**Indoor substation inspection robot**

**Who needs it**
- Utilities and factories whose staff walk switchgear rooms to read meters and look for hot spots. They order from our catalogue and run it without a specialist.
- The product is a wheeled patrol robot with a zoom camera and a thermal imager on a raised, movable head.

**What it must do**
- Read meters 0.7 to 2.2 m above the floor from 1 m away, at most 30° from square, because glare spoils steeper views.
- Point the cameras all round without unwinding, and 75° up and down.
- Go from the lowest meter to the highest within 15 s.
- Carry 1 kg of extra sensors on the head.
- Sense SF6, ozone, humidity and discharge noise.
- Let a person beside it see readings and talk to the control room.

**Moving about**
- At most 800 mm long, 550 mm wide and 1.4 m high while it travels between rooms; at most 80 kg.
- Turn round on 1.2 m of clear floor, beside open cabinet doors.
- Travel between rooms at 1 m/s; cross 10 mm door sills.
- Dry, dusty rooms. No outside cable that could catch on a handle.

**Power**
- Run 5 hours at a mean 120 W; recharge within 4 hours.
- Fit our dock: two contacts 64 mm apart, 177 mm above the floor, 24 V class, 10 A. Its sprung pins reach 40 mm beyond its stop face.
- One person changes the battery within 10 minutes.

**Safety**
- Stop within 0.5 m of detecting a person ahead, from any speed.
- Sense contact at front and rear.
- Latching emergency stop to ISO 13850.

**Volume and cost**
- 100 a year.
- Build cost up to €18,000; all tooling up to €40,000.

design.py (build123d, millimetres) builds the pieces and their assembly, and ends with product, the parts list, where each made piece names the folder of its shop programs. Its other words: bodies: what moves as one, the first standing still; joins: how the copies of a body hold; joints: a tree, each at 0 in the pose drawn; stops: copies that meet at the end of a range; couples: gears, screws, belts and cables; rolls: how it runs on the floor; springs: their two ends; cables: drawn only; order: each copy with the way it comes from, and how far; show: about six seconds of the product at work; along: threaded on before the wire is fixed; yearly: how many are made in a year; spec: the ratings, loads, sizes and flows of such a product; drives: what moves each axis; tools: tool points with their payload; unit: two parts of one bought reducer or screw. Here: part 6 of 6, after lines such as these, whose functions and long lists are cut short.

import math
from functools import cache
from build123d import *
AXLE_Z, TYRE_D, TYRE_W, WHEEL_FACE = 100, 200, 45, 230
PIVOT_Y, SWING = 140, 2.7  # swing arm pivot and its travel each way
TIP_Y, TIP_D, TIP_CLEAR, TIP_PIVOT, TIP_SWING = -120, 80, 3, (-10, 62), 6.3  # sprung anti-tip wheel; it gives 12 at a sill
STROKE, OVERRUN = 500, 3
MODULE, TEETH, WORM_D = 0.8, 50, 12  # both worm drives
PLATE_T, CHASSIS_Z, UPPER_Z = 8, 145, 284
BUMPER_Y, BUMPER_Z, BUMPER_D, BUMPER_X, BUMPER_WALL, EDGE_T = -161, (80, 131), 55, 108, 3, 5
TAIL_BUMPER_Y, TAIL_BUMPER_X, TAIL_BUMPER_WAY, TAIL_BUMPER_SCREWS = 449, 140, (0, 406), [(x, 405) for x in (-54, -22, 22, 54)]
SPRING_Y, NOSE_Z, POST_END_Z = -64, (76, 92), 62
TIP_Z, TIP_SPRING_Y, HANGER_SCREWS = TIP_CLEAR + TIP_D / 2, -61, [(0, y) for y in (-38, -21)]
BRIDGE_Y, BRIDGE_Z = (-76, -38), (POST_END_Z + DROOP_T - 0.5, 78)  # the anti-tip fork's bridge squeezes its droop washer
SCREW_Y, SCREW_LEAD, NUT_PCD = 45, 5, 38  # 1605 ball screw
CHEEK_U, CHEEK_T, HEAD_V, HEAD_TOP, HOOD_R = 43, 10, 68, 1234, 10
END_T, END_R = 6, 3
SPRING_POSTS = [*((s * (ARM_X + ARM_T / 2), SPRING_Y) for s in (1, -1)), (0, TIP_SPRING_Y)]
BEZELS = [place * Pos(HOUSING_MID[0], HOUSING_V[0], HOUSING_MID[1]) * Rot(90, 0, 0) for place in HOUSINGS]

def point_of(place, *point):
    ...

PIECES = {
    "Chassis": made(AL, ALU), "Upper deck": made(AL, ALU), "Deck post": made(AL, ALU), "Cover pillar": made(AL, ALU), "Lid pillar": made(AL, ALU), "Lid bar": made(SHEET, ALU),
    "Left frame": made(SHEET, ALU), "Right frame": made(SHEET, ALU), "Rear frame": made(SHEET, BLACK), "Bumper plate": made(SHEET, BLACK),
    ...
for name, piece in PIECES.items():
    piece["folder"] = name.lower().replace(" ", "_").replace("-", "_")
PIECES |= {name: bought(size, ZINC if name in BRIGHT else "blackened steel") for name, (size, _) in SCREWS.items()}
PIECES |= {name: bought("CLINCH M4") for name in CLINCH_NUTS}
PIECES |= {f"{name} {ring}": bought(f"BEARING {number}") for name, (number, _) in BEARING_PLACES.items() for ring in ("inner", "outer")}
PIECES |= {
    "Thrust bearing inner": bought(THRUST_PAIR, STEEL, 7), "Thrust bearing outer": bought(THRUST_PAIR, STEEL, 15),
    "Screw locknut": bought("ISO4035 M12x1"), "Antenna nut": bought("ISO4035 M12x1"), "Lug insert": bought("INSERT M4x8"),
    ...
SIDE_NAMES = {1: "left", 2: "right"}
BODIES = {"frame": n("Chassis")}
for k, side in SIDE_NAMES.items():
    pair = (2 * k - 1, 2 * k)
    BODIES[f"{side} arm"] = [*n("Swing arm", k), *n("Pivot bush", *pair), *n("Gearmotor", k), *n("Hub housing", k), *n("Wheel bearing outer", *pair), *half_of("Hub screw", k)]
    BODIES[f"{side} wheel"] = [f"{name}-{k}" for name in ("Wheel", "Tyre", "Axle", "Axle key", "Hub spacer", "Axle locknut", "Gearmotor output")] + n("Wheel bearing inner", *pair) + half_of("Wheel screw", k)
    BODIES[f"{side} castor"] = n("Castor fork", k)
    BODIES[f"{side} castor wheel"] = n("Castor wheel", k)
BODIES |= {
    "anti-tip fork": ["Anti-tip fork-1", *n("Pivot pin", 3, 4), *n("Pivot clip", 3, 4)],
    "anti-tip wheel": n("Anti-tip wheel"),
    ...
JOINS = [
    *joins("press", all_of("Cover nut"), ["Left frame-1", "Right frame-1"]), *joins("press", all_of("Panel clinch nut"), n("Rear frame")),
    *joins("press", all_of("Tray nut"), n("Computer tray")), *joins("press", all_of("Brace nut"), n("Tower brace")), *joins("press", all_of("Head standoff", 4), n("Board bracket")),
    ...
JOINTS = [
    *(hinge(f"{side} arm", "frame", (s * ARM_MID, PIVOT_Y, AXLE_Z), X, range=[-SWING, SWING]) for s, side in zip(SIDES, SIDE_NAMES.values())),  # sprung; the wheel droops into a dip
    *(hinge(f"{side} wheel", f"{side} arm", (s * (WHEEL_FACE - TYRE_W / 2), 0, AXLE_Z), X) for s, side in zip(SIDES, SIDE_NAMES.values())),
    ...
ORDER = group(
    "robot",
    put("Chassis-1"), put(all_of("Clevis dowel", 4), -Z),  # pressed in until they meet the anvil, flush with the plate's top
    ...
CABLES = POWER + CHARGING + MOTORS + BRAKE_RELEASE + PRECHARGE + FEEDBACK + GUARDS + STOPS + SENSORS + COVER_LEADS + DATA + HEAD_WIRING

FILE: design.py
product = {
    "name": "Indoor substation inspection robot",
    "yearly": 100,
    "pieces": PIECES,
    "bodies": BODIES,
    "joins": JOINS,
    "joints": JOINTS,
    "stops": [
        {"joint": "lift", "at": -OVERRUN, "between": ["Carriage-1", "Buffer-1"]}, {"joint": "lift", "at": STROKE + OVERRUN, "between": ["Carriage-1", "Buffer-3"]},
        *({"joint": f"{side} arm", "at": angle, "between": [f"Swing arm-{k}", f"{stop}-{k}"]} for k, side in SIDE_NAMES.items() for angle, stop in ((SWING, "Droop washer"), (-SWING, "Bump pad"))),
        *({"joint": "anti-tip fork", "at": angle, "between": ["Anti-tip fork-1", stop]} for angle, stop in ((0, "Droop washer-3"), (TIP_SWING, "Anti-tip hanger-1"))),
    ],
    "couples": [
        {"follows": "lift screw", "drive": "lift", "ratio": -360 / SCREW_LEAD, "between": ["Ball screw-1", "Ball nut-1"], "unit": True},
        {"follows": "lift rotor", "drive": "lift screw", "between": ["Motor pulley-1", "Screw pulley-1"], "belt": "Belt-1"},
        {"follows": "pan worm", "drive": "pan", "ratio": TEETH, "between": ["Worm-1", "Worm wheel-1"]},
        {"follows": "tilt worm", "drive": "tilt", "ratio": -TEETH, "between": ["Worm-2", "Worm wheel-2"]},
    ],
    "drives": [  # wheels 0.32 N m x 25 x 0.9; lift 0.32 N m x 0.9 on a 5 mm lead; head 0.18 N m at speed x 50 x 0.35
        *({"joint": f"{side} wheel", "by": [f"Gearmotor-{k}", f"Gearmotor output-{k}"], "rated": 7.2, "peak": 21, "speed": 573, "brake": True} for k, side in SIDE_NAMES.items()),
        {"joint": "lift", "by": ["Lift motor-1", "Lift motor shaft-1"], "rated": 360, "peak": 1000, "speed": 50, "brake": True},
        {"joint": "pan", "by": ["Stepper-1", "Stepper shaft-1"], "rated": 3, "peak": 4.5, "speed": 60},
        {"joint": "tilt", "by": ["Stepper-2", "Stepper shaft-2"], "rated": 3, "peak": 4.5, "speed": 30},
    ],
    "tools": [{"on": "Camera housing-1", "at": point_of(BEZELS[1], 0, 0, END_T), "payload_kg": 1}],
    "rolls": {"along": [0, -1, 0], "wheels": [[f"{side} {joint}", f"{tyre}-{k}"] for joint, tyre in (("wheel", "Tyre"), ("castor wheel", "Castor wheel")) for k, side in SIDE_NAMES.items()]},
    "springs": [
        *({"copy": f"Spring-{k}", "from": ["frame", [x, y, CHASSIS_Z]], "to": [f"{side} arm", [x, y, NOSE_Z[1]]]} for (k, side), (x, y) in zip(SIDE_NAMES.items(), SPRING_POSTS)),
        {"copy": "Anti-tip spring-1", "from": ["frame", [0, TIP_SPRING_Y, CHASSIS_Z]], "to": ["anti-tip fork", [0, TIP_SPRING_Y, BRIDGE_Z[1]]]},
    ],
    "cables": CABLES,
    "order": ORDER,
    "show": [
        {"move": {"roll": 500}, "seconds": 1.5},
        {"move": {"lift": STROKE, "pan": -60}, "seconds": 1.5},
        {"move": {"tilt": 50}, "seconds": 0.8},
        {"move": {"tilt": -45, "pan": 120}, "seconds": 1.2},
        {"move": {"lift": 0, "pan": 0, "tilt": 0}, "seconds": 1.5},
    ],
    "spec": {"size": [2 * WHEEL_FACE, TAIL_BUMPER_Y - BUMPER_Y + 2 * BUMPER_D, HEAD_TOP], "grams": 60000, "volts": 25.6, "watts": 120, "run_hours": 5},  # the mass is an estimate
}
